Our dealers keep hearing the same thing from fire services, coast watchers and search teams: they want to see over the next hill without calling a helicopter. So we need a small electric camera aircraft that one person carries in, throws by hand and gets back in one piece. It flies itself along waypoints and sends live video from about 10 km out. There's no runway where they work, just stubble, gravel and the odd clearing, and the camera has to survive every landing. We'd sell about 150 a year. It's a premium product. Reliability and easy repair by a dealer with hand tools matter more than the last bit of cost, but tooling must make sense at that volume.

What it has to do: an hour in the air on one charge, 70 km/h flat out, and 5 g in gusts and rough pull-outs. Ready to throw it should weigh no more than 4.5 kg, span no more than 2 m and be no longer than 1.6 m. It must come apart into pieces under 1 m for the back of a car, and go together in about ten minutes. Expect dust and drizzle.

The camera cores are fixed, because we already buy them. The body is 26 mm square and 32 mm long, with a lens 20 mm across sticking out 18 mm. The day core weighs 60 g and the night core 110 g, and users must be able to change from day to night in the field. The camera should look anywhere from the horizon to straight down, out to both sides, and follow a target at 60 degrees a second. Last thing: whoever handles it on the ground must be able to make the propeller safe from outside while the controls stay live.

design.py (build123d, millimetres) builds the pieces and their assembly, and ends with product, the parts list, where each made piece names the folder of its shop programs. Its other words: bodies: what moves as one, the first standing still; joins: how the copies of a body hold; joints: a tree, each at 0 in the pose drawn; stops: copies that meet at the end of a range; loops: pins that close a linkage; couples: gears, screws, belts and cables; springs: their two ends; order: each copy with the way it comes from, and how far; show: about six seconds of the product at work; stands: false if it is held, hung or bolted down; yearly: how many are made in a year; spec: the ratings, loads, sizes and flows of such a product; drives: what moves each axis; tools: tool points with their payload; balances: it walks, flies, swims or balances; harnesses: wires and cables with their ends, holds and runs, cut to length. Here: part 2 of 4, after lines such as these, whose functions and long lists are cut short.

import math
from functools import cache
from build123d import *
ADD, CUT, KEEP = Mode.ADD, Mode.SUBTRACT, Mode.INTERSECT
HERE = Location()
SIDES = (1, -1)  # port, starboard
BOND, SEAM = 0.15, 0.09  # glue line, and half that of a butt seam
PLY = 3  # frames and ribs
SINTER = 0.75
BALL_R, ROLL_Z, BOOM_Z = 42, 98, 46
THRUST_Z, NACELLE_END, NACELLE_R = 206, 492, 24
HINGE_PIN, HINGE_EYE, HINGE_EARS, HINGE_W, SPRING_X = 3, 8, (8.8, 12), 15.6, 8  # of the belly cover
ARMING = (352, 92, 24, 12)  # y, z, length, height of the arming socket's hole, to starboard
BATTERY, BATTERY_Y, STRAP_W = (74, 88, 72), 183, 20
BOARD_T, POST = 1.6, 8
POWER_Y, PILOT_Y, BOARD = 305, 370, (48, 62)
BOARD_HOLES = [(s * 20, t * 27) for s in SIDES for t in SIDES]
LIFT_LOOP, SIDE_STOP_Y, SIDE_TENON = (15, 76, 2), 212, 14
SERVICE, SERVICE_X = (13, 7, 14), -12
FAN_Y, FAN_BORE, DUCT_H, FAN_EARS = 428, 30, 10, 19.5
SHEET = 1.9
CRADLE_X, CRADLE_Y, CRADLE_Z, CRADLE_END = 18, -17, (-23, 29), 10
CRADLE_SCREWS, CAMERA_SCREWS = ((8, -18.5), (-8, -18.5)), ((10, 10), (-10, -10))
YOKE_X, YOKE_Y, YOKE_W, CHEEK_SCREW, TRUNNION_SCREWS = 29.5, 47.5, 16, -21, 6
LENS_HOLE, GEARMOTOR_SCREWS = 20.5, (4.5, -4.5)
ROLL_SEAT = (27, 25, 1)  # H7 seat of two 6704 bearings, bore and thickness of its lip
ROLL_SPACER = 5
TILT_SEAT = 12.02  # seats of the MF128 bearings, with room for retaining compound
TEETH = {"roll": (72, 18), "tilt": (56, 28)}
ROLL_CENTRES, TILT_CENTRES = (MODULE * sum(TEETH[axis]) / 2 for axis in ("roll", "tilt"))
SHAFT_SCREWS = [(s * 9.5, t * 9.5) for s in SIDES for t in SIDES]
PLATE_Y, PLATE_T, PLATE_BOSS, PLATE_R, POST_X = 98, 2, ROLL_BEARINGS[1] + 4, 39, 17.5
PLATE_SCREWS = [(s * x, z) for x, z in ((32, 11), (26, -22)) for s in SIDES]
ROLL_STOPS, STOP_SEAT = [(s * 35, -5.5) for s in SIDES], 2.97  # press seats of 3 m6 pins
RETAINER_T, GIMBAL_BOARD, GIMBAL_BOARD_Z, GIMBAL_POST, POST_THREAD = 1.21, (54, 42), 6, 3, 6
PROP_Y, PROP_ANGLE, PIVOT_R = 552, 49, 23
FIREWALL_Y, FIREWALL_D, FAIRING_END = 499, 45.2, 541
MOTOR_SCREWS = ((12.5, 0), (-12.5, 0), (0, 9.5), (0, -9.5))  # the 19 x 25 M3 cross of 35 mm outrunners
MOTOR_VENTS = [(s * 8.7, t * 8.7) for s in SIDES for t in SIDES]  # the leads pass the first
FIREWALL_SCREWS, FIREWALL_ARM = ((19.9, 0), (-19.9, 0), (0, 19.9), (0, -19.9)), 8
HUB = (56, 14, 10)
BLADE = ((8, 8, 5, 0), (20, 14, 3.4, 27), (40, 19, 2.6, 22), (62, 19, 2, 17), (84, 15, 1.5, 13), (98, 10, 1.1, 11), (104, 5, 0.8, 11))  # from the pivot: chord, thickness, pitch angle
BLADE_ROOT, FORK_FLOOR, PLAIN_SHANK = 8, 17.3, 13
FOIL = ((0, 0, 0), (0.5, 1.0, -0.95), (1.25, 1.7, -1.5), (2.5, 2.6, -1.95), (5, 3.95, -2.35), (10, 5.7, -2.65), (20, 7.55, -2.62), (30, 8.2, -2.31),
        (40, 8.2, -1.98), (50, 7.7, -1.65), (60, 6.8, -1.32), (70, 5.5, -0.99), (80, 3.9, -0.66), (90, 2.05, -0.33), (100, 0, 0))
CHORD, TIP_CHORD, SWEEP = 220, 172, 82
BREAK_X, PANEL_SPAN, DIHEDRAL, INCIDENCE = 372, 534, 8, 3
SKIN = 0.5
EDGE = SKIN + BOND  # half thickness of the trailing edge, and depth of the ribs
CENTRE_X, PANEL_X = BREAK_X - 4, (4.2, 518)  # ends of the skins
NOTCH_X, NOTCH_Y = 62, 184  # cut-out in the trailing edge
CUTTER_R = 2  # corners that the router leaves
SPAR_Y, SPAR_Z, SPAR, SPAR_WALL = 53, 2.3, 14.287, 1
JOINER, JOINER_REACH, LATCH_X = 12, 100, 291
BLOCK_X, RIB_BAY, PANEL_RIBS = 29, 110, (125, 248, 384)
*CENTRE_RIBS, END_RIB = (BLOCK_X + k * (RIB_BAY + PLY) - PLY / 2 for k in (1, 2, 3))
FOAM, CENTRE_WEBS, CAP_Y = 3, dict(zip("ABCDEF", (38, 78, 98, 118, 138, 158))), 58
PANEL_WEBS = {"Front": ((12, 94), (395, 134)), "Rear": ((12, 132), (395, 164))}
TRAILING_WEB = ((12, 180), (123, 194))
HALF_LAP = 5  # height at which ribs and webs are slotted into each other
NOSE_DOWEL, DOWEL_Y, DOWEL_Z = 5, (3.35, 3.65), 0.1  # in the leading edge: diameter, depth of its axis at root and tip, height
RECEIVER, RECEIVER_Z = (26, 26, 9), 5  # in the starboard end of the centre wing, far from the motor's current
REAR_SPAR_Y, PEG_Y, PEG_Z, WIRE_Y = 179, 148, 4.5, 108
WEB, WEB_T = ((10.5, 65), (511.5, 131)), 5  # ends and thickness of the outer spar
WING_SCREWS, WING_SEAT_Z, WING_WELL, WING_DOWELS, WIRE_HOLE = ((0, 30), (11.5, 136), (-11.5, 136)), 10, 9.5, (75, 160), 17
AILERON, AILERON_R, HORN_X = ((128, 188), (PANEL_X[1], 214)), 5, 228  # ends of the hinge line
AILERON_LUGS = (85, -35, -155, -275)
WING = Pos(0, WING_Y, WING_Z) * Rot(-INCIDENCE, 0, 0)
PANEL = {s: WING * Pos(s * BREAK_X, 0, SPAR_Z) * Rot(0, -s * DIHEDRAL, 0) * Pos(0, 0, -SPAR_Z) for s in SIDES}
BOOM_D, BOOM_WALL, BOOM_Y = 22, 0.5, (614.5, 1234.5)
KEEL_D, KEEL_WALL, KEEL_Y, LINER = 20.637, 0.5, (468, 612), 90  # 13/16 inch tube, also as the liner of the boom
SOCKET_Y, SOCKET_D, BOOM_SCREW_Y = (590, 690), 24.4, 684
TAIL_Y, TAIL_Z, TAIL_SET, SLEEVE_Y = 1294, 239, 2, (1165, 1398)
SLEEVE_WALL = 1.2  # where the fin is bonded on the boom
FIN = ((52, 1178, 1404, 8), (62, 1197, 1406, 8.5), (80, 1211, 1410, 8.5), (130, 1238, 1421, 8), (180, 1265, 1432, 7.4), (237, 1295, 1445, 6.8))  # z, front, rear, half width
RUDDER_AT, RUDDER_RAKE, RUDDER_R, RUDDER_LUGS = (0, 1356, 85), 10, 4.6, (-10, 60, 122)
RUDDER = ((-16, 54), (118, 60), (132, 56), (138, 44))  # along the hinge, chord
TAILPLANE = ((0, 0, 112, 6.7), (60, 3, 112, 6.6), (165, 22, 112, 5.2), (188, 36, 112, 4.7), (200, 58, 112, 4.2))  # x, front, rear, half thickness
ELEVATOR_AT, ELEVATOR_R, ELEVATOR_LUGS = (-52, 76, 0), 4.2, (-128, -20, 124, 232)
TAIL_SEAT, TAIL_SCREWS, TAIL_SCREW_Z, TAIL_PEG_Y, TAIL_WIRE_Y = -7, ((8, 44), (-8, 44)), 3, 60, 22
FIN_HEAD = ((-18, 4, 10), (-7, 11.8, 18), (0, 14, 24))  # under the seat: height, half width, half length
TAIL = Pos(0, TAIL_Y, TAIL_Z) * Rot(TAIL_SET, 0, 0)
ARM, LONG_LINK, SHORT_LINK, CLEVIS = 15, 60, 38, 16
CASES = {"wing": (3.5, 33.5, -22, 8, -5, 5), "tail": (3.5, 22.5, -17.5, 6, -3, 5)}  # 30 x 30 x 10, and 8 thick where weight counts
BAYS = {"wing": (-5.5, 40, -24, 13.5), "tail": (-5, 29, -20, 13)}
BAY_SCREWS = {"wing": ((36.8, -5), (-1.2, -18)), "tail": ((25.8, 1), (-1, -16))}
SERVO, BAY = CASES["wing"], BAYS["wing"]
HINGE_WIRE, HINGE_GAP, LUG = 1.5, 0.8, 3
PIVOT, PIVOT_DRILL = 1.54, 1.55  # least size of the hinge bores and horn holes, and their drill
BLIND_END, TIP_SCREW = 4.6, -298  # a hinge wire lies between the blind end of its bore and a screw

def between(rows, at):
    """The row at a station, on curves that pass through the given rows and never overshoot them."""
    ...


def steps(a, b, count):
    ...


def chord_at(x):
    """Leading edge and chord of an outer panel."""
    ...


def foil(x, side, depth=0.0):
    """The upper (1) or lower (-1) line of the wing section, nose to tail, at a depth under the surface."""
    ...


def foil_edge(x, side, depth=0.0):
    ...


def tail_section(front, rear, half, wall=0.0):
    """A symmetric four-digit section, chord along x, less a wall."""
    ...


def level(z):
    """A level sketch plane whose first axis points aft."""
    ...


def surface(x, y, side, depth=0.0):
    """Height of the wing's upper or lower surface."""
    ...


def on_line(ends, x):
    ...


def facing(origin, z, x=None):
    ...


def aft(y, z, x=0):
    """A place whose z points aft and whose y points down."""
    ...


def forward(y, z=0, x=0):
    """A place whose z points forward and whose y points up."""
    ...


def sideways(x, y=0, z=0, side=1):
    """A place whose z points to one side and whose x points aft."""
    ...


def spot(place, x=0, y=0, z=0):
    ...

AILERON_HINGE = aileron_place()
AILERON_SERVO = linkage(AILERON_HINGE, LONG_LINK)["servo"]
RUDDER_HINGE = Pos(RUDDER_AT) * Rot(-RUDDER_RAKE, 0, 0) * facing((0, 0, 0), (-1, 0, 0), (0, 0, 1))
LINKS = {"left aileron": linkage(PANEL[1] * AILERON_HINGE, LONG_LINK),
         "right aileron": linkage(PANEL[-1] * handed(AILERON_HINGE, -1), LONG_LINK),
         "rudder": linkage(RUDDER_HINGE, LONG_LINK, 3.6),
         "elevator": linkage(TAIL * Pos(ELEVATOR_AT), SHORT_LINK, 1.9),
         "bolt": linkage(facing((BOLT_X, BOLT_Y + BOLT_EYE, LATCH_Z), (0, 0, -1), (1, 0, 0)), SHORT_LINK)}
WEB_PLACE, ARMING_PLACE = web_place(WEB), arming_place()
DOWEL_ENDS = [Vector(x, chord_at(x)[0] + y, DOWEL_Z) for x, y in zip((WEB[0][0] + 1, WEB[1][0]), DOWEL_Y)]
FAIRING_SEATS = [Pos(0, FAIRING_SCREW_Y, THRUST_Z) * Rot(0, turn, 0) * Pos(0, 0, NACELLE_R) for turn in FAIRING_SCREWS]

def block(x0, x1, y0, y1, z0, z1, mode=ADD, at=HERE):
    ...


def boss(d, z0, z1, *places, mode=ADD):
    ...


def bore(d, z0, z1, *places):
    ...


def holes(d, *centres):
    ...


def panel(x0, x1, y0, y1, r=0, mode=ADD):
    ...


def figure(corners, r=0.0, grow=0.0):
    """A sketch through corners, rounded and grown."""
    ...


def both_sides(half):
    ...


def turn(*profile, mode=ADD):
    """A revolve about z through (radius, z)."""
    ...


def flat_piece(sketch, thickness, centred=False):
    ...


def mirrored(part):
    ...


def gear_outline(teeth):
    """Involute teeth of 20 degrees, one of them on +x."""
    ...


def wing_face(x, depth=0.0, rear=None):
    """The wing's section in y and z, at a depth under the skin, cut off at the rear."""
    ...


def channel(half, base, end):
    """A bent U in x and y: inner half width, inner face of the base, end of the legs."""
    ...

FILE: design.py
def make_cradle():
    with BuildPart() as cradle:
        extrude(Pos(0, 0, CRADLE_Z[0]) * channel(CRADLE_X, CRADLE_Y, CRADLE_END), CRADLE_Z[1] - CRADLE_Z[0], dir=(0, 0, 1))
        bore(LENS_HOLE, -1, 3, forward(CRADLE_Y))
        bore(2.4, -1, 3, *(forward(CRADLE_Y, z, x) for x, z in CRADLE_SCREWS + CAMERA_SCREWS))
        bore(TILT_SEAT, -30, 30, sideways(0))
        bore(4.2, 0, 30, sideways(0, 0, TILT_CENTRES))
        bore(1.8, 0, 30, *(sideways(0, y, TILT_CENTRES) for y in GEARMOTOR_SCREWS))
    return cradle.part


def yoke_base():
    """The yoke seen along the roll axis: arms, flange and the finger that meets the stop pins."""
    with BuildSketch() as base:
        Circle(17)
        panel(-YOKE_X + SHEET, YOKE_X - SHEET, -YOKE_W / 2, YOKE_W / 2)
        panel(-3, 3, 0, 37.5, 1)
        holes(15, (0, 0))
        holes(2.4, *SHAFT_SCREWS)
    return base.sketch


def yoke_arm(root, side):
    """One arm in y and z, from its root to its nose. The ball drops in with its wires, through the slot of the starboard one."""
    with BuildSketch() as arm:
        add(figure([(root, YOKE_W / 2), (-9, YOKE_W / 2), (CHEEK_SCREW - 3.5, 2.5), (CHEEK_SCREW - 3.5, -2.5), (-9, -YOKE_W / 2), (root, -YOKE_W / 2)]))
        if side < 0:
            holes(6.8, (0, 0))
            panel(-3.4, 3.4, 0, YOKE_W, mode=CUT)
        holes(2.2, *((s * TRUNNION_SCREWS, 0) for s in SIDES))
    return arm.sketch


def make_yoke():
    with BuildPart() as yoke:
        extrude(channel(YOKE_X, YOKE_Y, YOKE_Y - 6), YOKE_W / 2, both=True)
        extrude(forward(YOKE_Y + SHEET) * yoke_base(), SHEET, dir=(0, -1, 0))
        bore(15, -3, 3, forward(YOKE_Y))
        for side in SIDES:
            extrude(sideways(side * YOKE_X) * yoke_arm(YOKE_Y - 6, side), SHEET, dir=(side, 0, 0))
        bore(2, -40, 40, sideways(0, CHEEK_SCREW))
    return yoke.part


TRUNNION_SEAT = CRADLE_X + SHEET + 0.85  # the shoulder at the bearing's inner ring
TRUNNION_L = YOKE_X - TRUNNION_SEAT
TRUNNION = ((3.7, -3.7), (3.985, -3.4), (3.985, 0), (4.6, 0), (4.6, 1.5), (YOKE_W / 2, 1.5), (YOKE_W / 2, TRUNNION_L))  # radius, z
TRUNNION_BORE, TILT_FACE = 6.4, (1.5, 4.5)


def make_trunnion():
    with BuildPart() as trunnion:
        turn((TRUNNION_BORE / 2, TRUNNION[0][1]), *TRUNNION, (TRUNNION_BORE / 2, TRUNNION_L))
        bore(2, 0, TRUNNION_L, *(Pos(s * TRUNNION_SCREWS, 0) for s in SIDES))
    return trunnion.part


def make_tilt_wheel():
    """The other trunnion, with the teeth that the ball's pinion walks round."""
    with BuildPart() as wheel:
        extrude(Pos(0, 0, TILT_FACE[0]) * gear_outline(TEETH["tilt"][0]), TILT_FACE[1] - TILT_FACE[0], dir=(0, 0, 1))
        turn((0, TRUNNION[0][1]), *TRUNNION, (0, TRUNNION_L))
        bore(TRUNNION_BORE, -5, 15)
        bore(2, 0, TRUNNION_L, *(Pos(s * TRUNNION_SCREWS, 0) for s in SIDES))
    return wheel.part


def make_tilt_seal():
    """A felt ring in the ball that wipes the trunnion: it keeps grit out, and its drag stills the play of the gears."""
    return make_ring(YOKE_W + 6, YOKE_W - 0.8, 1)


def make_outer_spacer():
    return make_ring(ROLL_SEAT[0] - 0.1, ROLL_SEAT[1], ROLL_SPACER)


def make_inner_spacer():
    return make_ring(22, 20.1, ROLL_SPACER)


PINION_W, PINION_PLAY, D_SHAFT = 4, 0.04, (3, 2.5)  # the gear motors' shaft, and its size over the flat


def d_section(play=0.0):
    d, over_flat = D_SHAFT
    with BuildSketch() as section:
        Circle((d + play) / 2)
        panel(over_flat - (d - play) / 2, d, -d, d, mode=CUT)
    return section.sketch


def pinion(axis):
    with BuildPart() as gear:
        extrude(gear_outline(TEETH[axis][1]), PINION_W, dir=(0, 0, 1))
        extrude(d_section(PINION_PLAY), PINION_W, mode=CUT)
    return gear.part


def make_roll_pinion():
    return pinion("roll")


def make_tilt_pinion():
    return pinion("tilt")


SHAFT_Y, SHAFT_BORE, ROLL_FACE = BALL_R + YOKE_Y + SHEET, 15, 4.5
SHAFT_SEAT, SHAFT_CLIP = (PLATE_Y + z - SHAFT_Y for z in (ROLL_SEAT[2], PLATE_BOSS))
SHAFT = ((10.8, ROLL_FACE), (10.8, SHAFT_SEAT), (9.995, SHAFT_SEAT), (9.995, SHAFT_CLIP + 2.7), (9.5, SHAFT_CLIP + 3.2))  # radius, z
CLIP_GROOVE = (19.2, SHAFT_CLIP, SHAFT_CLIP + 1.3)  # snap ring SW 20, which has no ears


def make_roll_shaft():
    d, z0, z1 = CLIP_GROOVE
    with BuildPart() as shaft:
        extrude(gear_outline(TEETH["roll"][0]), ROLL_FACE, dir=(0, 0, 1))
        turn((0, ROLL_FACE), *SHAFT, (0, SHAFT[-1][1]))
        turn((d / 2, z0), (12, z0), (12, z1), (d / 2, z1), mode=CUT)
        bore(SHAFT_BORE, 0, 30)
        bore(2, 0, ROLL_FACE, *(Pos(p) for p in SHAFT_SCREWS))
    return shaft.part


def bearing_boss():
    """Round the bearings, and out to both stop pins."""
    return figure(both_sides(((14, -16), (38, 1), (38, 8.5), (10, 16))), 3)


def plate_outline():
    with BuildSketch() as outline:
        Circle(PLATE_R)
        panel(-50, 50, -18, 31, mode=KEEP)
        fillet(outline.vertices(), 3)
    return outline.sketch


def make_gimbal_plate():
    """Carries the roll bearings and the roll motor; its y points down."""
    with BuildPart() as plate:
        extrude(plate_outline(), PLATE_T)
        extrude(bearing_boss(), PLATE_BOSS, dir=(0, 0, 1))
        bore(ROLL_SEAT[1], 0, PLATE_BOSS)
        bore(ROLL_SEAT[0], ROLL_SEAT[2], PLATE_BOSS)
        for d, depth in ((2, POST_THREAD), (1.6, POST_THREAD + 1.5)):
            bore(d, PLATE_BOSS - depth, PLATE_BOSS, *(Pos(s * POST_X, 0) for s in SIDES))
        bore(STOP_SEAT, 0, PLATE_BOSS, *(Pos(x, -z) for x, z in ROLL_STOPS))
        bore(2.4, 0, PLATE_T, *(Pos(x, -z) for x, z in PLATE_SCREWS))
        bore(4.1, 0, PLATE_T, Pos(0, ROLL_CENTRES))
        bore(1.8, 0, PLATE_T, *(Pos(x, ROLL_CENTRES) for x in GEARMOTOR_SCREWS))
    return plate.part


def make_bearing_retainer():
    with BuildSketch() as retainer:
        RectangleRounded(2 * POST_X + 8, 32, 13)
        holes(25.2, (0, 0))
        holes(2.4, *((s * POST_X, 0) for s in SIDES))
    return flat_piece(retainer, RETAINER_T)


# ---------------------------------------------------------------- propeller drive

def make_nacelle_ring():
    """Thin between its bosses, so that the scoops' air passes."""
    face = aft(FIREWALL_Y, THRUST_Z)
    with BuildPart() as room:
        boss(FIREWALL_D - 3.2, -16, 0, face)
        for angle in range(0, 360, 90):
            block(17, 25, -3, 3, -16, 0, CUT, face * Rot(0, 0, angle))
        bore(5.5, -5.8, 0, *FAIRING_SEATS)
    with BuildPart() as ring:
        boss(FIREWALL_D, -16, 0, face)
        add(room.part, mode=CUT)
        bore(1.75, -9, 0, *(face * Pos(p) for p in FIREWALL_SCREWS))
        bore(1.75, -8, 0, *FAIRING_SEATS)
    return ring.part


def make_firewall():
    """A cross: the cooling air passes between its arms, through the stator and round the bell."""
    with BuildSketch() as wall:
        Rectangle(60, FIREWALL_ARM)
        Rectangle(FIREWALL_ARM, 60)
        fillet(wall.vertices().sort_by_distance((0, 0, 0))[:4], 4)
        Circle(FIREWALL_D / 2, mode=KEEP)
        holes(7, (0, 0))
        holes(3.2, *MOTOR_SCREWS)
        holes(2.4, *FIREWALL_SCREWS)
    return flat_piece(wall, PLY)


def make_motor_fairing():
    front, waist, tail, wall = NACELLE_END + 0.3, 514, 20.5, 1.2
    with BuildPart() as fairing:
        with BuildSketch(Plane.XY.offset(THRUST_Z)):
            with BuildLine():
                for r, end in ((NACELLE_R, tail), (NACELLE_R - wall, tail - wall)):
                    Line((r, front), (r, waist))
                    TangentArc((r, waist), (end, FAIRING_END), tangent=(0, 1))
                Line((NACELLE_R, front), (NACELLE_R - wall, front))
                Line((tail, FAIRING_END), (tail - wall, FAIRING_END))
            make_face()
        revolve(axis=Axis((0, 0, THRUST_Z), (0, 1, 0)))
        bore(2.4, -3, 1, *FAIRING_SEATS)
    return fairing.part


COLLET = ((5, -12), (4, -5.5), (4, 11.2), (3.2, 12))  # radius, z from the blade pivots
COLLET_BORE, COLLET_SLIT = (5, 2), (0.8, -2)  # size, and where it ends
CONE = (8, -11, -HUB[2] / 2)  # radius, front, rear
PIVOT_BORE = 3.02  # for the plain shank of an M3 blade bolt


def make_collet():
    with BuildPart() as collet:
        turn((COLLET_BORE[0] / 2, COLLET[0][1]), *COLLET, (1.5, COLLET[-1][1]), (1.5, COLLET_BORE[1] + 0.6), (COLLET_BORE[0] / 2, COLLET_BORE[1]))
        block(-6, 6, -COLLET_SLIT[0] / 2, COLLET_SLIT[0] / 2, -13, COLLET_SLIT[1], CUT)
    return collet.part


def cone_bore():
    taper = [(z, r) for r, z in COLLET[:2]]
    return (on_line(taper, CONE[1]), CONE[1]), (on_line(taper, -6), -6), (on_line(taper, -6), CONE[2])


def make_collet_cone():
    with BuildPart() as cone:
        turn(*cone_bore(), (CONE[0], CONE[2]), (CONE[0], CONE[1]))
    return cone.part


def hub_outline():
    with BuildSketch() as outline:
        RectangleRounded(HUB[0], HUB[1], 1.5)
        for side in SIDES:
            panel(side * FORK_FLOOR, side * 40, -BLADE_ROOT / 2 - 0.1, BLADE_ROOT / 2 + 0.1, 1.9, CUT)
    return outline.sketch


def make_propeller_hub():
    with BuildPart() as hub:
        extrude(hub_outline(), HUB[2] / 2, both=True)
        bore(8.1, -6, 6)
        bore(PIVOT_BORE, -10, 10, *(aft(0, 0, s * PIVOT_R) for s in SIDES))
    return hub.part


SPINNER = ((19, -6.5), (14.5, 9), (3.5, 20))  # an arc through radius, z
SPINNER_ROOM = ((17.5, -6.5), (15, HUB[2] / 2), (8.5, HUB[2] / 2), (8.5, 13), (1.7, 13))


def make_spinner():
    with BuildPart() as spinner:
        with BuildSketch(Plane.XZ):
            with BuildLine():
                ThreePointArc(*SPINNER)
                Polyline(SPINNER[0], *SPINNER_ROOM, (SPINNER_ROOM[-1][0], SPINNER[-1][1]), SPINNER[-1])
            make_face()
        revolve(axis=Axis.Z)
        block(-30, 30, -HUB[1] / 2 - 0.2, HUB[1] / 2 + 0.2, -10, HUB[2] / 2, CUT)
    return spinner.part


# ---------------------------------------------------------------- wing

def skin(side, stations):
    """One skin between two (place, station of the section)."""
    outlines = []
    for at, x in stations:
        outer, inner = foil_edge(x, side), foil_edge(x, side, SKIN)
        outlines.append(Plane.YZ.offset(at) * Wire([outer, Edge.make_line(outer @ 1, inner @ 1), inner, Edge.make_line(inner @ 0, outer @ 0)]))
    add(Solid.make_loft(outlines, True))
    block(-600, 600, -10, 150, -side, side * SEAM, CUT)


def notch_outline():
    return figure(both_sides(((NOTCH_X, NOTCH_Y), (NOTCH_X, CHORD + 20))), 10)


def centre_skin_holes(side):
    """Diameter, x and y."""
    if side > 0:
        return [(WING_WELL, *p) for p in WING_SCREWS]
    return [*((5.5, *p) for p in WING_SCREWS), *((6.5, 0, y) for y in WING_DOWELS), (WIRE_HOLE, 0, WIRE_Y), *((4.5, s * LATCH_X, SPAR_Y) for s in SIDES)]


def centre_skin(side):
    with BuildPart() as shell:
        skin(side, ((-CENTRE_X, 0), (CENTRE_X, 0)))
        extrude(notch_outline(), 30, both=True, mode=CUT)
        for d, x, y in centre_skin_holes(side):
            bore(d, -30, 30, Pos(x, y))
    return shell.part


def make_centre_upper_skin():
    return centre_skin(1)


def make_centre_lower_skin():
    return centre_skin(-1)


def panel_cuts(side):
    """The aileron's cut-out, and in the lower skin the servo's."""
    inner, outer, ahead = AILERON[0][0], PANEL_X[1] + 12, AILERON_R + HINGE_GAP
    cuts = [figure([(inner, on_line(AILERON, inner) - ahead), (outer, on_line(AILERON, outer) - ahead), (outer, 270), (inner, 270)], CUTTER_R)]
    if side < 0:
        corners = ((BAY[0] - 0.4, BAY[2] - 0.4), (BAY[1] + 0.4, BAY[2] - 0.4), (BAY[1] + 0.4, BAY[3] + 0.4), (BAY[0] - 0.4, BAY[3] + 0.4))
        cuts.append(figure([tuple(spot(AILERON_SERVO, x, y, SERVO[5])[:2]) for x, y in corners], CUTTER_R))
    return cuts


@cache
def panel_skin(side):
    with BuildPart() as shell:
        skin(side, [(x, x) for x in PANEL_X])
        for outline in panel_cuts(side):
            extrude(outline, 30, both=True, mode=CUT)
    return shell.part


def make_left_upper_skin():
    return panel_skin(1)


def make_left_lower_skin():
    return panel_skin(-1)


def make_right_upper_skin():
    return mirrored(panel_skin(1))


def make_right_lower_skin():
    return mirrored(panel_skin(-1))


def lightening(x, front, rear, wall):
    """A hole that follows the section."""
    return figure([(y, surface(x, y, side) - side * wall) for side in SIDES for y in [front + (rear - front) * t ** 1.3 for t in steps(0, 1, 5)][::side if side > 0 else -5]], 1)


def spar_notch():
    panel(SPAR_Y - SPAR / 2 - 0.1, SPAR_Y + SPAR / 2 + 0.1, -20, SPAR_Z + SPAR / 2 + 0.1, mode=CUT)


def make_centre_rib():
    with BuildSketch() as rib:
        add(wing_face(0, EDGE, REAR_SPAR_Y - 0.1))
        panel(-5, DOWEL_Y[0] + NOSE_DOWEL / 2 + 0.3, -20, 20, mode=CUT)
        spar_notch()
        for y in CENTRE_WEBS.values():
            panel(y - FOAM / 2 - 0.1, y + FOAM / 2 + 0.1, HALF_LAP, 30, mode=CUT)
        panel(14, 31, -1.5, 6, 3.5, CUT)
        holes(10, *((WIRE_Y + y, 6) for y in (-20, 0, 20)))
    return flat_piece(rib, PLY, True)


def make_end_rib():
    y, half = CENTRE_WEBS["B"], RECEIVER[1] / 2 + 0.15
    with BuildSketch() as rib:
        add(wing_face(0, EDGE, REAR_SPAR_Y - 0.1))
        spar_notch()
        panel(16, 38, -1.5, 7, 4, CUT)
        panel(y - half, y + half, RECEIVER_Z - 0.1, RECEIVER_Z + RECEIVER[2] + 0.2, mode=CUT)
        panel(WIRE_Y - 8, WIRE_Y + 8, 0.5, 12, 4, CUT)
        holes(4.2, (PEG_Y, PEG_Z))
    return flat_piece(rib, PLY, True)


def web_height(x, y, side, thickness=FOAM):
    """Where a square-cut web meets the glue under a skin."""
    return side * min(side * surface(x, y + d * thickness / 2, side, EDGE) for d in SIDES)


def make_centre_web(letter):
    """Leaves 17 of skin free to the next. B is also the seat of the satellite receiver."""
    y = CENTRE_WEBS[letter]
    with BuildSketch() as web:
        panel(BLOCK_X + 0.1, END_RIB - PLY / 2 - 0.1, web_height(0, y, -1), web_height(0, y, 1))
        for x in CENTRE_RIBS:
            panel(x - PLY / 2 - 0.1, x + PLY / 2 + 0.1, -20, HALF_LAP + 0.1, mode=CUT)
        if letter == "B":
            panel(CENTRE_X - RECEIVER[0] - 16, CENTRE_X, RECEIVER_Z - 0.1, 30, mode=CUT)
    return flat_piece(web, FOAM, True)


def make_spar_cap():
    """Bonds the upper skin to the centre spar, from rib to rib."""
    with BuildSketch() as cap:
        panel(0.1, RIB_BAY - 0.1, SPAR_Z + SPAR / 2 + 0.1, web_height(0, CAP_Y, 1))
    return flat_piece(cap, FOAM, True)


def make_centre_nose_dowel():
    """Both skins are bonded round it, which lines up their edges and closes the torsion box."""
    return make_ring(NOSE_DOWEL, 0, 2 * END_RIB - PLY - 1)


def make_outer_nose_dowel():
    return make_ring(NOSE_DOWEL, 0, round((DOWEL_ENDS[1] - DOWEL_ENDS[0]).length))


def make_wing_block():
    """A frame of three ribs, as wide as the saddle, that takes the wing screws and dowels."""
    beam = WING_SCREWS[1][1]
    with BuildPart() as rib:
        with BuildSketch(Plane.YZ):
            add(wing_face(0, EDGE, REAR_SPAR_Y - 0.1))
            panel(-5, 18, -20, 20, mode=CUT)
            spar_notch()
            panel(WIRE_Y - 26, WIRE_Y + 7, 0.5, 11, 4, CUT)
        extrude(amount=BLOCK_X, both=True)
        with BuildSketch():
            for side in SIDES:
                for front, rear in ((20, beam - 6), (beam + 6, REAR_SPAR_Y - 2)):
                    panel(side * 1.5, side * (BLOCK_X - 2), front, rear, 2)
            holes(WING_WELL + 3.5, WING_SCREWS[0])
            holes(11, *((0, y) for y in WING_DOWELS))
        extrude(amount=30, both=True, mode=CUT)
        bore(5.4, -20, 30, *(Pos(p) for p in WING_SCREWS))
        bore(WING_WELL, WING_SEAT_Z, 30, *(Pos(p) for p in WING_SCREWS))
        bore(6.2, -20, 6, Pos(0, WING_DOWELS[0]))
        with BuildSketch(Plane((0, WING_DOWELS[1], 6))):
            SlotOverall(7.2, 6.2, rotation=90)
        extrude(amount=-26, mode=CUT)
        bore(WIRE_HOLE, -20, 5, Pos(0, WIRE_Y))
    return rib.part


def spar_tube(x0, x1):
    block(x0, x1, -SPAR / 2, SPAR / 2, -SPAR / 2, SPAR / 2)
    block(x0, x1, SPAR_WALL - SPAR / 2, SPAR / 2 - SPAR_WALL, SPAR_WALL - SPAR / 2, SPAR / 2 - SPAR_WALL, CUT)


def make_centre_spar():
    with BuildPart() as spar:
        spar_tube(-CENTRE_X, CENTRE_X)
        bore(4.5, -10, 0, *(Pos(s * LATCH_X, 0) for s in SIDES))
    return spar.part


POCKET_X = (3, PANEL_RIBS[0] + 2)


def make_joiner_pocket():
    half = (POCKET_X[1] - POCKET_X[0]) / 2
    with BuildPart() as pocket:
        spar_tube(-half, half)
    return pocket.part


def joiner_outline():
    """Cranked by the dihedral, with windows that lighten it."""
    half, knee = JOINER / 2, JOINER / 2 * math.tan(math.radians(DIHEDRAL / 2))
    end = [(JOINER_REACH - 3, -half), (JOINER_REACH, 1 - half), (JOINER_REACH, half - 1), (JOINER_REACH - 3, half)]
    with BuildSketch() as outline:
        add(figure([(knee, -half), *(tuple(Vector(p).rotate(Axis.Z, DIHEDRAL))[:2] for p in end), (-knee, half), *((-x, y) for x, y in end[::-1])]))
        with Locations(Pos(-56, 0), Pos(-22, 0), *(Rot(0, 0, DIHEDRAL) * Pos(x, 0) for x in (18, 49, 80))):
            SlotOverall(28, 7, mode=CUT)
    return outline.sketch


def make_wing_joiner():
    with BuildPart() as joiner:
        extrude(joiner_outline(), JOINER / 2, both=True)
        bore(4, -10, 10, aft(0, 0, LATCH_X - BREAK_X))
    return joiner.part


def make_centre_rear_spar():
    y = REAR_SPAR_Y + PLY
    with BuildSketch() as spar:
        panel(-CENTRE_X, CENTRE_X, surface(0, y, -1, EDGE), surface(0, y, 1, EDGE))
    return flat_piece(spar, PLY)


def web_run(x, ends=WEB):
    return (x - ends[0][0]) * math.dist(*ends) / (ends[1][0] - ends[0][0])


def web_outline(ends, thickness):
    return figure([(web_run(x, ends), web_height(x, y, side, thickness)) for side in SIDES for x, y in ends[::side]])


def make_outer_spar():
    """Full depth from root to tip; the ribs butt on it."""
    with BuildSketch() as spar:
        add(web_outline(WEB, WEB_T))
    return flat_piece(spar, WEB_T, True)


def make_shear_block():
    """Fills the wedge between joiner pocket and outer spar, and passes the bending from one to the other."""
    ends = (28, POCKET_X[1])
    with BuildSketch() as wedge:
        add(figure([*((x, SPAR_Y + SPAR / 2 + 0.1) for x in ends), *((x, on_line(WEB, x) - WEB_T / 2 - BOND) for x in ends[::-1])]))
    return flat_piece(wedge, JOINER, True)


def panel_web(name):
    ends = PANEL_WEBS[name]
    with BuildSketch() as web:
        add(web_outline(ends, FOAM))
        for x in PANEL_RIBS:
            panel(web_run(x, ends) - 1.8, web_run(x, ends) + 1.8, -20, HALF_LAP + 0.1, mode=CUT)
        panel(web_run(172, ends), web_run(PANEL_RIBS[1], ends), -20, 8.1, mode=CUT)  # bridges the servo frame
    return flat_piece(web, FOAM, True)


def make_front_web():
    return panel_web("Front")


def make_rear_web():
    return panel_web("Rear")


def make_trailing_web():
    """Carries the skins inboard of the aileron."""
    with BuildSketch() as web:
        add(web_outline(TRAILING_WEB, FOAM))
    return flat_piece(web, FOAM, True)


def panel_rib(x):
    shroud = on_line(AILERON, x - PLY / 2) - AILERON_R - HINGE_GAP - PLY - 0.35
    front, rear = (on_line(ends, x) for ends in PANEL_WEBS.values())
    with BuildSketch() as rib:
        add(wing_face(x, EDGE, shroud if x > AILERON[0][0] else 212))
        panel(0, on_line(WEB, x + PLY / 2) + WEB_T / 2 + 0.05, -20, 20, mode=CUT)
        for y in (front, rear):
            panel(y - 1.8, y + 1.8, HALF_LAP, 30, mode=CUT)
        panel(front + 6, rear - 6, 0, 10, 4, CUT)
    return flat_piece(rib, PLY, True)


def make_inner_rib():
    return panel_rib(PANEL_RIBS[0])


def make_middle_rib():
    return panel_rib(PANEL_RIBS[1])


def make_outer_rib():
    return panel_rib(PANEL_RIBS[2])


SHROUD = AILERON_HINGE * forward(-AILERON_R - HINGE_GAP - PLY / 2)


def make_aileron_spar():
    def top(along):
        x, y, z = spot(SHROUD, along, -AILERON_R, -PLY / 2)
        return along, z - AILERON_R - surface(x, y, 1, EDGE)
    inner, outer = HORN_X - PANEL_RIBS[0] - 1, HORN_X - WEB[1][0]
    with BuildSketch() as spar:
        add(figure([(inner, AILERON_R - EDGE), (outer, AILERON_R - EDGE), top(outer), top(inner)]))
        for x in AILERON_LUGS:
            panel(x - LUG / 2 - 0.1, x + LUG / 2 + 0.1, -2.1, 2.1, mode=CUT)
    return flat_piece(spar, PLY, True)


def make_hinge_lug():
    face = -AILERON_R - HINGE_GAP
    with BuildSketch() as lug:
        Circle(3)
        panel(face + 0.1, 0, -3, 3)
        panel(face - PLY, face + 0.1, -2, 2)
        holes(PIVOT, (0, 0))
    return flat_piece(lug, LUG, True)


def wing_solid(x0, x1, depth=0.0):
    return Solid.make_loft([(Plane.YZ.offset(x) * wing_face(x, depth)).outer_wire() for x in (x0, x1)], True)


@cache
def make_left_root_rib():
    """A wedge that closes the outer panel and fills the dihedral break, with a fork for the outer spar."""
    centre = PANEL[1].inverse() * WING
    face, slot = PANEL_X[0] - 0.2, WEB_T / 2 + BOND
    with BuildPart() as fork:
        block(-3, 14, -20, 30, -slot - 2, slot + 4, at=WEB_PLACE)
        add(wing_solid(face, 30, EDGE + 0.3), mode=KEEP)
        block(-BOND, 20, -20, 30, -slot, slot, CUT, WEB_PLACE)
    with BuildPart() as rib:
        extrude(Plane.YZ.offset(face) * wing_face(2), 12, dir=(-1, 0, 0))
        add(wing_solid(face - 1, WEB[0][0] - 0.4, EDGE))
        add(fork.part)
        block(300, CENTRE_X + 0.2, -10, 240, -30, 40, CUT, centre)
        block(-10, 30, SPAR_Y - SPAR / 2 - 0.1, SPAR_Y + SPAR / 2 + 0.1, SPAR_Z - JOINER / 2 - 0.3, SPAR_Z + SPAR / 2 + 0.1, CUT)
        block(POCKET_X[0] - 0.1, 30, SPAR_Y - SPAR / 2 - 0.1, SPAR_Y + SPAR / 2 + 0.1, -10, SPAR_Z, CUT)
        with BuildSketch(Plane.YZ):
            for front, rear in ((10, 42), (74, 92), (96, 142), (154, 182)):
                add(lightening(4, front, rear, 2.2))
        extrude(amount=20, both=True, mode=CUT)
        bore(4.1, 0, 12.2, centre * sideways(CENTRE_X, PEG_Y, PEG_Z))
    return rib.part


def make_right_root_rib():
    return mirrored(make_left_root_rib())


@cache
def make_left_wing_tip():
    root = PANEL_X[1] + 0.2

    def outline(x, height, length):
        front, chord = chord_at(x)
        upper, lower = ([Vector(x, front + chord * 0.35 + (y - front - chord * 0.35) * length, z * height + side * 0.5 * (1 - height) * (y - front) / chord)
                         for y, z in foil(x, side)] for side in SIDES)
        marks = [math.sqrt(row[0]) for row in FOIL]
        return Wire([Edge.make_spline(upper[::-1] + lower[1:], parameters=[-m for m in marks[::-1]] + marks[1:]), Edge.make_line(lower[-1], upper[-1])])
    with BuildPart() as tip:
        add(Solid.make_loft([outline(root, 1, 1), outline(root + 8, 0.88, 0.99), outline(root + 13, 0.6, 0.97), outline(PANEL_SPAN, 0.2, 0.93)]))
        add(wing_solid(root - 4, root + 1, EDGE))
        block(500, root, AILERON[1][1] - AILERON_R - 2, 280, -20, 20, CUT)
        extrude(Plane.YZ.offset(root) * lightening(root, 90, 204, 2.2), 7, both=True, mode=CUT)
        bore(1.75, TIP_SCREW, -280, AILERON_HINGE * sideways(0))
        bore(4.8, -320, TIP_SCREW, AILERON_HINGE * sideways(0))
    return tip.part


def make_right_wing_tip():
    return mirrored(make_left_wing_tip())


# ---------------------------------------------------------------- control surfaces and servo bays

def control_surface(rows, r, lugs, droop=0.0, screwed=True):
    """A hollow surface with a round nose on its hinge line and a horn at x = 0. rows: x, chord; droop: z of the trailing edge.
    screwed: the wire goes in at the last row, under a screw; else at the first."""
    def outline(x, chord, wall):
        nose, edge = r - wall, 0.3 if wall else 0.55
        share = (nose - edge) / (r - 0.55)
        corners = [(x, 0, nose), (x, chord * share, droop * share + edge), (x, chord * share, droop * share - edge), (x, 0, -nose)]
        return Wire([*(Edge.make_line(a, b) for a, b in zip(corners, corners[1:])), Edge.make_three_point_arc(corners[-1], (x, -nose, 0), corners[0])])
    inside = [(rows[0][0] + 1.2, rows[0][1]), *rows[1:-1], (rows[-1][0] - 1.2, rows[-1][1])]
    with BuildPart() as room:
        add(Solid.make_loft([outline(*row, SINTER) for row in inside], True))
        for x in (*lugs, 0):
            block(x - 5.5, x + 5.5, -10, 5.5, -10, 10, CUT)
        if screwed:
            block(rows[-1][0] - 11, rows[-1][0], -10, 3.3, -10, 10, CUT)
    with BuildPart() as flap:
        add(Solid.make_loft([outline(*row, 0) for row in rows], True))
        add(room.part, mode=CUT)
        with BuildSketch(Plane.YZ):
            add(figure([(-2.4, 1), (5, 1), (5, r), (2.4, ARM), (-2.4, ARM)]))
            with Locations((0, ARM)):
                Circle(2.4)
            holes(PIVOT, (0, ARM))
        extrude(amount=1, both=True)
        for x in lugs:
            block(x - LUG / 2 - 0.3, x + LUG / 2 + 0.3, -10, 4, -10, 10, CUT)
        if screwed:
            bore(PIVOT, min(lugs) - BLIND_END, rows[-1][0], sideways(0))
            bore(1.75, -9, 0, sideways(rows[-1][0]))
            bore(4.8, -2, 0, sideways(rows[-1][0]))
        else:
            bore(PIVOT, rows[0][0], max(lugs) + BLIND_END, sideways(0))
        bore(4, 2, 8, *(forward(0, 0, (a + b) / 2) for a, b in zip(lugs, lugs[1:])))  # powder outlets
    return flap.part


@cache
def make_left_aileron():
    ends = ((HORN_X - PANEL_X[1] + 0.4, 38.5), (HORN_X - AILERON[0][0] - 3.6, 40))
    with BuildPart() as aileron:
        add(control_surface(ends, AILERON_R, AILERON_LUGS, AILERON_R - 0.55, screwed=False))
    return aileron.part


def make_right_aileron():
    return mirrored(make_left_aileron())


def make_rudder():
    return control_surface(RUDDER, RUDDER_R, RUDDER_LUGS)


def make_elevator():
    x, y, _ = ELEVATOR_AT
    tip, chord = TAILPLANE[-1][0], TAILPLANE[0][2] - y
    return control_surface(((-tip - x, chord - 7), (8 - tip - x, chord), (tip - 8 - x, chord), (tip - x, chord - 7)), ELEVATOR_R, ELEVATOR_LUGS)


def bay_outline(size, grow=0.0):
    x0, x1, y0, y1 = BAYS[size]
    with BuildSketch() as outline:
        panel(x0 - grow, x1 + grow, y0 - grow, y1 + grow, 2.5)
    return outline.sketch


def servo_bay(size, at):
    """A fitted pocket, a well for the arm, a way out for the lead, and two pilot holes."""
    x0, x1, y0, y1, z0, z1 = CASES[size]
    extrude(at * Pos(0, 0, z0 - 1) * bay_outline(size), z1 - z0 + 1)
    block(x0 - 0.1, x1 + 0.1, y0 - 0.1, y1 + 0.1, z0, z1 + 3, CUT, at)
    block(x0 + 3, x1 - 3, y0 + 3, y1 - 3, z0 - 1.01, z1, CUT, at)
    block(x0 + 2, x1 + 4.5, y1 + 1.3, 11.8, z0, z1 + 3, CUT, at)
    block(-3.5, x0, -11.5, 11.5, -4.05, z1 + 3, CUT, at)
    block(x1, BAYS[size][1] + 3.5, y0 + 0.5, y0 + 9.5, z0, z1 - 1.8, CUT, at)
    bore(1.75, -2.5, z1 + 3, *(at * Pos(p) for p in BAY_SCREWS[size]))


@cache
def make_left_servo_frame():
    with BuildPart() as frame:
        extrude(Pos(0, 0, SERVO[5] - EDGE - 1) * bay_outline("wing", 3), 1)
        servo_bay("wing", HERE)
    return frame.part


def make_right_servo_frame():
    return mirrored(make_left_servo_frame())


COVER_T = 1


def servo_cover(size):
    with BuildSketch() as cover:
        add(bay_outline(size))
        panel(-1.7, 1.7, -11, 11, 1, CUT)
        holes(2.4, *BAY_SCREWS[size])
    return flat_piece(cover, COVER_T, True)


def make_wing_servo_cover():
    return servo_cover("wing")


def make_tail_servo_cover():
    return servo_cover("tail")


# ---------------------------------------------------------------- tail

SOCKET_L, SOCKET_BORE, SOCKET_WAY, KEEL_SEAT = SOCKET_Y[1] - SOCKET_Y[0], 22.1, 19.5, (20.8, KEEL_Y[1] - SOCKET_Y[0])
CLAMP_Z, CLAMP_R, CLAMP_LUG, CLAMP_SCREW, CLAMP_SLIT, CROSS_SLIT = 88, 12.8, (7, 18.5), 15.2, 2, 1
SOCKET = ((11.5, 0), (11.5, 9.2), (SOCKET_D / 2, 9.2), (SOCKET_D / 2, 62), (12.6, 63), (12.6, CLAMP_Z))  # radius, z
KEY = (3.5, 5, 0.2)  # half width at the root, length, taper of each flank


def clamp_outline():
    half, height = CLAMP_LUG
    with BuildSketch() as outline:
        Circle(CLAMP_R)
        panel(-half, half, 0, height, 1)
        fillet([v for v in outline.vertices() if abs(abs(v.X) - half) < 0.01 and v.Y < CLAMP_R], 4.3)
    return outline.sketch


def key_notch():
    """From the socket's mouth, along the boom and across it."""
    half, length, taper = KEY
    return figure([(x, side * (half + taper * x)) for side in SIDES for x in (8, -length - 1.5)[::side]], 1.3)

def make_boom_socket():
    """Its mouth is a slit collar that the boom screw draws shut, with a tapered notch that sets the tail upright."""
    (seat, floor), r = KEEL_SEAT, SOCKET_BORE / 2
    screw = facing((0, CLAMP_SCREW, BOOM_SCREW_Y - SOCKET_Y[0]), (1, 0, 0))
    with BuildPart() as socket:
        turn((0, 0), *SOCKET, (0, CLAMP_Z))
        extrude(Pos(0, 0, CLAMP_Z) * clamp_outline(), SOCKET_L - CLAMP_Z)
        turn((0, 0), (seat / 2, 0), (seat / 2, floor), (SOCKET_WAY / 2, floor), (SOCKET_WAY / 2, floor + 2), (r, floor + 2), (r, SOCKET_L - 0.5),
             (r + 0.5, SOCKET_L), (0, SOCKET_L), mode=CUT)
        block(-20, 20, 1, 20, CLAMP_Z - CROSS_SLIT, CLAMP_Z, CUT)
        block(-CLAMP_SLIT / 2, CLAMP_SLIT / 2, 0, 20, CLAMP_Z, SOCKET_L, CUT)
        extrude(facing((0, 0, SOCKET_L), (0, -1, 0), (0, 0, 1)) * key_notch(), 20, dir=(0, -1, 0), mode=CUT)
        bore(3.3, 0, 10, screw)
        bore(3, -10, 0, screw)
    return socket.part


def make_boom_key():
    """Bonded on the boom in a jig, with the fin upright; its tooth seats in the socket's notch."""
    (half, length, taper), r = KEY, BOOM_D / 2 + 0.1
    with BuildPart() as key:
        turn((r, -length), (CLAMP_R, -length), (CLAMP_R, 3), (r + 0.8, 10), (r, 10))
        for side in SIDES:
            extrude(forward(0) * figure([(side * x, z) for x, z in ((half + 0.3 * taper, 0.3), (20, 0.3), (20, -length), (half - length * taper, -length))]), 20, both=True, mode=CUT)
        block(-20, 20, 0, 20, -length, 0.3, CUT)
    return key.part


def make_keel_tube():
    """Carries the tail's bending on from the socket to the aft bulkhead."""
    return make_ring(KEEL_D, KEEL_D - 2 * KEEL_WALL, KEEL_Y[1] - KEEL_Y[0])


def make_boom_liner():
    """Backs the carbon wall under the clamp."""
    return make_ring(KEEL_D, KEEL_D - 2 * KEEL_WALL, LINER)


def hinge_lugs(at, r, lugs):
    root = -r - HINGE_GAP - 0.5
    for x in lugs:
        extrude(at * sideways(x) * figure([(root, -3.8), (0, -2.1), (0, 2.1), (root, 3.8)]), LUG / 2, both=True)
        boss(4.4, -LUG / 2, LUG / 2, at * sideways(x))
    bore(PIVOT, min(lugs) - 3, max(lugs) + 3, at * sideways(0))


def fin_body(wall=0.0):
    return Solid.make_loft([(level(z) * tail_section(*between(FIN, z)[1:], wall)).outer_wire() for z in (52, 60, 70, 84, 105, 135, 170, 205, 237)])


def make_fin():
    r, face = BOOM_D / 2 + BOND, -RUDDER_R - HINGE_GAP
    length, seat, axis = SLEEVE_Y[1] - SLEEVE_Y[0], BOOM_Y[1] - SLEEVE_Y[0] + 0.1, aft(SLEEVE_Y[0], BOOM_Z)
    with BuildPart() as room:
        add(fin_body(SINTER + 0.1))
        block(-60, 260, face - 1, 150, -20, 20, CUT, RUDDER_HINGE)
        block(-20, 20, 1100, 1500, 0, BOOM_Z + r + 1.5, CUT)
        extrude(Plane.YZ * figure([(1150, 50), (1199, 50), (1300, 240), (1150, 240)]), 20, both=True, mode=CUT)
        block(-20, 20, -50, 200, TAIL_SEAT - 2, 20, CUT, TAIL)
        block(-20, 20, TAIL_SCREWS[0][1] - 4, TAIL_SCREWS[0][1] + 4, TAIL_SEAT - 9, 20, CUT, TAIL)
        bore(6, TAIL_SEAT - 7.5, 0, TAIL * Pos(0, TAIL_PEG_Y))
        block(-20, 20, 66, 200, TAIL_SEAT - 14, 20, CUT, TAIL)
        bore(2.5, -20, 20, *(sideways(0, y, z) for y, z in ((1240, 85), (1330, 75), (1335, 150), (1300, 160), (1340, 190))))  # stays
    with BuildPart() as sleeve:
        turn((0, 0), (r + SLEEVE_WALL, 0), (r + SLEEVE_WALL, seat + 10), (r + SINTER, seat + 40), (r + SINTER, length - 24), (r - 0.6, length - 10), (r - 3.5, length - 3), (4, length), (0, length))
    with BuildPart() as tunnel:
        turn((0, -1), (r, -1), (r, seat), (r - 1, seat), (r - 0.05, seat + 3), (r - 0.05, length - 24), (r - 1.5, length - 10.4), (r - 4.2, length - 3.8), (2.2, length - 1), (2.2, length + 1), (0, length + 1))
    with BuildPart() as fin:
        add(fin_body())
        block(-60, 260, face, 150, -20, 20, CUT, RUDDER_HINGE)
        block(-20, 20, -50, 200, TAIL_SEAT, 20, CUT, TAIL)
        extrude(TAIL * (Plane.YZ * figure([(70, TAIL_SEAT + 1), (70, TAIL_SEAT), (92, TAIL_SEAT - 14), (92, TAIL_SEAT + 1)])), 20, both=True, mode=CUT)
        add(axis * sleeve.part)
        for z, half_width, half_length in FIN_HEAD:
            with BuildSketch(Plane(TAIL * Pos(0, TAIL_SCREWS[0][1], TAIL_SEAT + z))):
                Ellipse(half_width, half_length)
        loft()
        add(room.part, mode=CUT)
        add(axis * tunnel.part, mode=CUT)
        for front, rear in ((1243, 1285), (1292, 1324)):  # the wires pass the first
            block(-5, 5, front, rear, BOOM_Z, BOOM_Z + 14, CUT)
        servo_bay("tail", LINKS["rudder"]["servo"])
        hinge_lugs(RUDDER_HINGE, RUDDER_R, RUDDER_LUGS)
        bore(4, TAIL_SEAT - 7, 0, *(TAIL * Pos(p) for p in TAIL_SCREWS))
        bore(3.1, TAIL_SEAT - 6, 0, TAIL * Pos(0, TAIL_PEG_Y))
        block(-3.5, 3.5, TAIL_WIRE_Y - 6, TAIL_WIRE_Y + 10, TAIL_SEAT - 4, 0, CUT, TAIL)
    return fin.part


def tailplane_body(wall=0.0):
    rows = TAILPLANE[:-1] if wall else TAILPLANE
    stations = [(-x, *rest) for x, *rest in rows[:0:-1]] + list(rows)
    return Solid.make_loft([(Plane.YZ.offset(x) * tail_section(*rest, wall)).outer_wire() for x, *rest in stations], True)


def make_tailplane():
    hinge, face = Pos(ELEVATOR_AT), -ELEVATOR_R - HINGE_GAP
    with BuildPart() as room:
        add(tailplane_body(SINTER + 0.05))
        block(-300, 300, face - 1, 80, -20, 20, CUT, hinge)
        bore(8.4, -20, 20, *(Pos(p) for p in TAIL_SCREWS))
        bore(6, -20, 20, Pos(0, TAIL_PEG_Y))
        for x0, x1 in ((-170, -62), (-24, 170)):
            block(x0, x1, 44, 44 + SINTER, -20, 20, CUT)  # spar web
    with BuildPart() as plane:
        add(tailplane_body())
        block(-300, 300, face, 80, -20, 20, CUT, hinge)
        with BuildSketch(Plane.XY.offset(TAIL_SEAT)):
            panel(-5.5, 5.5, 10, 50, 5)
            with Locations((0, TAIL_SCREWS[0][1])):
                Ellipse(*FIN_HEAD[-1][1:])
        extrude(amount=5)
        add(room.part, mode=CUT)
        servo_bay("tail", TAIL.inverse() * LINKS["elevator"]["servo"])
        hinge_lugs(hinge, ELEVATOR_R, ELEVATOR_LUGS)
        block(-1.6, 1.6, -12, 0, 0.5, 10, CUT, hinge)  # room for the horn
        bore(3.3, -10, 10, *(Pos(p) for p in TAIL_SCREWS))
        bore(6.4, TAIL_SCREW_Z, 10, *(Pos(p) for p in TAIL_SCREWS))
        bore(3.2, -10, -0.5, Pos(0, TAIL_PEG_Y))
        block(-3.5, 3.5, TAIL_WIRE_Y - 6, TAIL_WIRE_Y + 10, -10, 0, CUT)
        bore(4, -1, 3, *(forward(ELEVATOR_AT[1] + face, 0, s * 130) for s in SIDES))  # powder outlets
    return plane.part


def hinge_wire(length):
    with BuildPart() as wire:
        boss(HINGE_WIRE, 0, length)
    return wire.part


WIRE_LENGTH = {"aileron": 380, "rudder": 143, "elevator": 375}


def make_aileron_wire():
    return hinge_wire(WIRE_LENGTH["aileron"])


def make_rudder_wire():
    return hinge_wire(WIRE_LENGTH["rudder"])


def make_elevator_wire():
    return hinge_wire(WIRE_LENGTH["elevator"])


# ---------------------------------------------------------------- boards

def deck_board():
    with BuildSketch() as board:
        RectangleRounded(*BOARD, 2)
        holes(3.2, *BOARD_HOLES)
    return flat_piece(board, BOARD_T)


def make_power_board():
    return deck_board()


def make_autopilot_board():
    return deck_board()


def make_gimbal_board():
    with BuildSketch() as board:
        with Locations((0, -GIMBAL_BOARD_Z)):
            RectangleRounded(*GIMBAL_BOARD, 4)
        holes(11, (0, 0))
        holes(2.2, *((s * POST_X, 0) for s in SIDES))
    return flat_piece(board, BOARD_T)


# ---------------------------------------------------------------- bought parts

def make_ring(outside, inside, length):
    with BuildPart() as ring:
        boss(outside, 0, length)
        if inside:
            bore(inside, 0, length)
    return ring.part


def make_screw(d, length, head, height, kind):
    """The head bears on z = 0. kind: socket, button, slotted, tapping or thumb."""
    point = 0.8 * d if kind == "tapping" else 0.12 * d
    crown = {"socket": 0.05, "slotted": 0.05, "thumb": 0.06}.get(kind, 0.2) * head
    with BuildPart() as screw:
        turn((0, -length), (0.1 * d if kind == "tapping" else d / 2 - point, -length), (d / 2, point - length), (d / 2, 0),
             (head / 2, 0), (head / 2, height - crown), (head / 2 - crown, height), (0, height))
        if kind != "thumb":
            with BuildSketch(Plane.XY.offset(height)):
                if kind == "tapping":
                    Rectangle(d, d / 4)
                    Rectangle(d / 4, d)
                elif kind == "slotted":
                    Rectangle(d / 4, head + 1)
                else:
                    RegularPolygon(0.4 * d, 6)
            extrude(amount=-0.55 * height, mode=CUT)
    return screw.part


def make_wing_screw():
    with BuildPart() as screw:
        turn((0, -12), (2, -12), (2, 0), (4, 0), (3, 4), (0, 4))
        extrude(Plane.YZ * figure(both_sides(((3, 0.5), (10, 3), (9, 7.5), (2, 3.5))), 0.8), 0.9, both=True)
    return screw.part


def make_hexagon(across, d, length, stud=0):
    """A nut, or with a stud a spacer post."""
    with BuildPart() as nut:
        with BuildSketch():
            RegularPolygon(across / 2, 6, major_radius=False)
        extrude(amount=length)
        bore(d, 1 if stud else 0, length)
        if stud:
            boss(d, -stud, 0)
    return nut.part


def make_damper():
    with BuildPart() as damper:
        turn((0, -PLY), (1.5, -PLY), (1.5, 0), (3.5, 0), (3.5, 1), (3, POST / 2), (3.5, POST - 1), (3.5, POST), (1.5, POST), (1.5, POST - 4), (0, POST - 4))
    return damper.part


def make_circlip():
    with BuildPart() as clip:
        boss(22.7, 0, 1.2)
        bore(CLIP_GROOVE[0], 0, 1.2)
        block(0, 15, -1.5, 1.5, 0, 1.2, CUT)
    return clip.part


def make_flanged_ring():
    with BuildPart() as ring:
        turn((5, 0), (6, 0), (6, 2.7), (6.8, 2.7), (6.8, 3.5), (5, 3.5))
    return ring.part


def make_cable_bush():
    with BuildPart() as bush:
        add(make_ring(TRUNNION_BORE - 0.1, 5.3, -15))
        fillet(bush.edges().filter_by(GeomType.CIRCLE).sort_by(SortBy.RADIUS)[:2], 0.4)
    return bush.part


def make_case(width, length, height, r=1.0):
    with BuildPart() as case:
        block(-width / 2, width / 2, -length / 2, length / 2, 0, height)
        fillet(case.edges().filter_by(Axis.Y), r)
    return case.part


def make_battery():
    width, length, height = LIFT_LOOP
    with BuildPart() as pack:
        add(make_case(*BATTERY, 2))
        block(-width / 2, width / 2, -length / 2, length / 2, BATTERY[2], BATTERY[2] + height)  # lifting loop
        block(-width, width, 8 - length / 2, length / 2 - 8, BATTERY[2], BATTERY[2] + height - 1, CUT)
    return pack.part


def make_strap():
    """302 round pack and tray; the rest of its 400 laps over the top and down one side."""
    half, top, loop = BATTERY[0] / 2 + 0.05, PLY + BATTERY[2], LIFT_LOOP[0] / 2
    inside = both_sides(((half, 0), (half, top), (loop, top + LIFT_LOOP[2])))
    with BuildPart() as strap:
        with BuildSketch(Plane.XZ):
            add(figure(inside, grow=2))
            panel(-50, half - 1, top - 24, 100, mode=KEEP)
            add(figure(inside, grow=1))
            add(figure(inside), mode=CUT)
        extrude(amount=STRAP_W / 2, both=True)
    return strap.part


def make_probe():
    with BuildPart() as probe:
        turn((0.6, -4.6), (1, -4.6), (1, 22), (1.6, 22), (1.6, 0), (2, 0), (2, 27), (0.9, 29), (0.6, 29))
        bore(0.8, 1.3, 3, *(Rot(0, 0, angle) * sideways(0, 0, 15) for angle in range(0, 360, 90)))  # static ports
    return probe.part


def make_arming_socket():
    length, height = ARMING[2:]
    with BuildPart() as socket:
        for grow, z0, z1 in ((-0.6, -14, 0.1), (4, 0.1, 1.3)):
            with BuildSketch(Plane.XY.offset(z0)):
                SlotOverall(length + grow, height + grow)
            extrude(amount=z1 - z0)
        block(-8, 8, -2, 2, -10, 2, CUT)
    return socket.part


def make_arming_key():
    with BuildPart() as key:
        block(-7.95, 7.95, -1.95, 1.95, -10, 6)
        block(-9.5, 9.5, -3, 3, 6, 9)
    return key.part


def make_service_socket():
    with BuildPart() as socket:
        add(make_case(*SERVICE))
        with BuildSketch(Plane.XY.offset(SERVICE[2])):
            SlotOverall(8.4, 2.6)  # USB-C
        extrude(amount=-6.5, mode=CUT)
    return socket.part


def make_cover_spring():
    """160 N mm with the cover shut, and 73 with it on its buffer, where its weight asks 62."""
    with BuildPart() as spring:
        boss(8, -SPRING_X - 0.5, SPRING_X + 0.5, sideways(0))
        bore(6, -10, 10, sideways(0))
        boss(0.98, 0, 9, forward(0, -3.3, SPRING_X))
        boss(0.98, 0, 7, Rot(-2.6, 0, 0) * forward(0, 3.4, -SPRING_X))
    return spring.part


def make_cover_pin():
    r, groove = HINGE_PIN / 2, 2 * HINGE_W + 0.2
    with BuildPart() as pin:
        turn((0, -1), (2.5, -1), (2.5, 0), (r, 0), (r, groove), (1.15, groove), (1.15, groove + 0.65), (r, groove + 0.65), (r, 32.7), (1.2, 33), (0, 33))
    return pin.part


def make_cover_clip():
    with BuildPart() as clip:
        add(make_ring(6, 2.3, 0.6))
        block(0, 4, -0.95, 0.95, 0, 0.6, CUT)
    return clip.part


def make_buffer():  # its top is drawn 0.3 into the round of the pod, to which it bends
    with BuildPart() as buffer:
        turn((0, -5), (4.2, -5), (5, 0), (0, 0))
    return buffer.part


def make_aerial():
    with BuildPart() as aerial:
        turn((0, 0.2 - PLY), (2.5, 0.2 - PLY), (2.5, 0), (4, 0), (4, 15), (2.5, 18), (2, 75), (0, 76))
    return aerial.part


def make_servo_case(size):
    with BuildPart() as case:
        block(*CASES[size])
        fillet(case.edges().filter_by(Axis.X), 0.8)
        bore(5.06, 0, 6, sideways(SERVO[0]))
    return case.part


def make_servo_arm():
    """The output shaft with its arm, the shaft toward +x."""
    with BuildPart() as arm:
        with BuildSketch(Plane.YZ):
            Circle(3.5)
            add(figure(both_sides(((3.2, 0), (2.3, ARM)))))
            with Locations((0, ARM)):
                Circle(2.3)
            holes(1.54, (0, ARM))
        extrude(amount=1, both=True)
        boss(7, 1, SERVO[0] - 0.1, sideways(0))
        boss(5, 1, SERVO[0] + 5.9, sideways(0))
    return arm.part


def make_clevis():
    with BuildPart() as clevis:
        block(-2.5, 2.5, 0, 9, -2, 2)
        boss(4, -2.5, 2.5, sideways(0))
        boss(3.8, 9, CLEVIS, aft(0, 0))
        block(-1.15, 1.15, -3, 7.5, -3, 3, CUT)
        bore(1.5, -3, 3, sideways(0))
        bore(2, 7, CLEVIS, aft(0, 0))
    return clevis.part


def make_clevis_pin():
    with BuildPart() as pin:
        boss(1.5, 0, 5)
        boss(1.56, 3.7, 5)  # knurl
    return pin.part


def make_lock_nut():
    with BuildPart() as nut:
        add(make_hexagon(5.5, 3, 2.4))
        turn((1.5, 2.4), (2.6, 2.4), (2.2, 4), (1.5, 4))
    return nut.part


def make_gearmotor():
    with BuildPart() as motor:
        block(-6, 6, -5, 5, -9, 0)
        boss(12, -24, -9)
        block(-7, 7, -5, 5, -30, 0, KEEP)
        block(-6, 6, -5, 5, -27.5, -24)  # encoder
        boss(4, 0, 0.7)
        bore(3.04, -6, 1)
        bore(1.6, -3, 0, *(Pos(x, 0) for x in GEARMOTOR_SCREWS))
    return motor.part


def make_gearmotor_shaft():
    with BuildPart() as shaft:
        boss(D_SHAFT[0], -5.9, 1.5)
        extrude(d_section(), 8)
    return shaft.part


def make_camera():
    with BuildPart() as camera:
        block(-13, 13, -13, 13, -32, 0)
        fillet(camera.edges().filter_by(Axis.Z), 1)
        turn((0, 0), (9, 0), (9, 8), (10, 8), (10, 18), (8, 18), (7, 16.5), (0, 17.2))
        bore(2, -5, 0, *(Pos(p) for p in CAMERA_SCREWS))
    return camera.part


def make_motor_stator():
    with BuildPart() as stator:
        turn((2.53, 0), (16, 0), (17.3, 3), (17.3, 6), (6, 6), (6, 10), (14, 10), (14, 29), (2.53, 29))
        bore(3, 0, 5.5, *(Pos(p) for p in MOTOR_SCREWS))
        bore(6, 0, 6.5, *(Pos(p) for p in MOTOR_VENTS[1:]))
    return stator.part


def make_motor_rotor():
    with BuildPart() as rotor:
        turn((0, 0.5), (2.5, 0.5), (2.5, 29.1), (5, 29.1), (5, 32), (14.4, 32), (14.4, 7), (17.5, 7), (17.5, 33), (13, 36), (2.5, 36), (2.5, 51), (0, 51))
        bore(5, 31, 37, *(Rot(0, 0, angle) * Pos(9.5, 0) for angle in range(0, 360, 60)))
    return rotor.part


def make_blade():
    """Span along x from the pivot; the heel stops it when it stands straight out. It turns anticlockwise from behind, which tightens the hub nut."""
    with BuildPart() as blade:
        for x, chord, thick, pitch in BLADE:
            with BuildSketch(Plane.YZ.offset(x)):
                Ellipse(chord / 2 - 0.1, thick / 2, rotation=-pitch)
        loft()
        boss(8, -BLADE_ROOT / 2, BLADE_ROOT / 2, aft(0, 0))
        block(0, BLADE[0][0] + 0.2, -BLADE_ROOT / 2, BLADE_ROOT / 2, -2.7, 2.7)
        block(FORK_FLOOR - PIVOT_R + 0.03, 0, -2, 2, -3.5, -0.8)
        bore(3.06, -5, 5, aft(0, 0))
    return blade.part


def make_fan_housing():
    r = FAN_BORE / 2
    with BuildPart() as housing:
        block(-3, 3, -FAN_EARS - 3, FAN_EARS + 3, 0, 2)
        boss(FAN_BORE + 3, 0, 29)
        bore(FAN_BORE, 0, 29)
        for y in (-10, -5, 0, 5, 10):  # guard
            block(-math.sqrt((r + 0.8) ** 2 - y * y), math.sqrt((r + 0.8) ** 2 - y * y), y - 0.4, y + 0.4, 27.5, 29)
        boss(14, 0, 15)
        block(-r - 0.5, r + 0.5, -0.6, 0.6, 2, 12)
        bore(2.06, 5, 15)
        bore(2.4, 0, 2, *(Pos(0, s * FAN_EARS) for s in SIDES))
    return housing.part


def make_fan_rotor():
    with BuildPart() as rotor:
        turn((0, 5.1), (1, 5.1), (1, 15.1), (7, 15.1), (7, 23), (3, 26), (0, 26))
        for angle in range(0, 360, 60):
            block(5, 14, -4, 4, -0.4, 0.4, at=Rot(0, 0, angle) * Pos(0, 0, 19.5) * Rot(40, 0, 0))
    return rotor.part
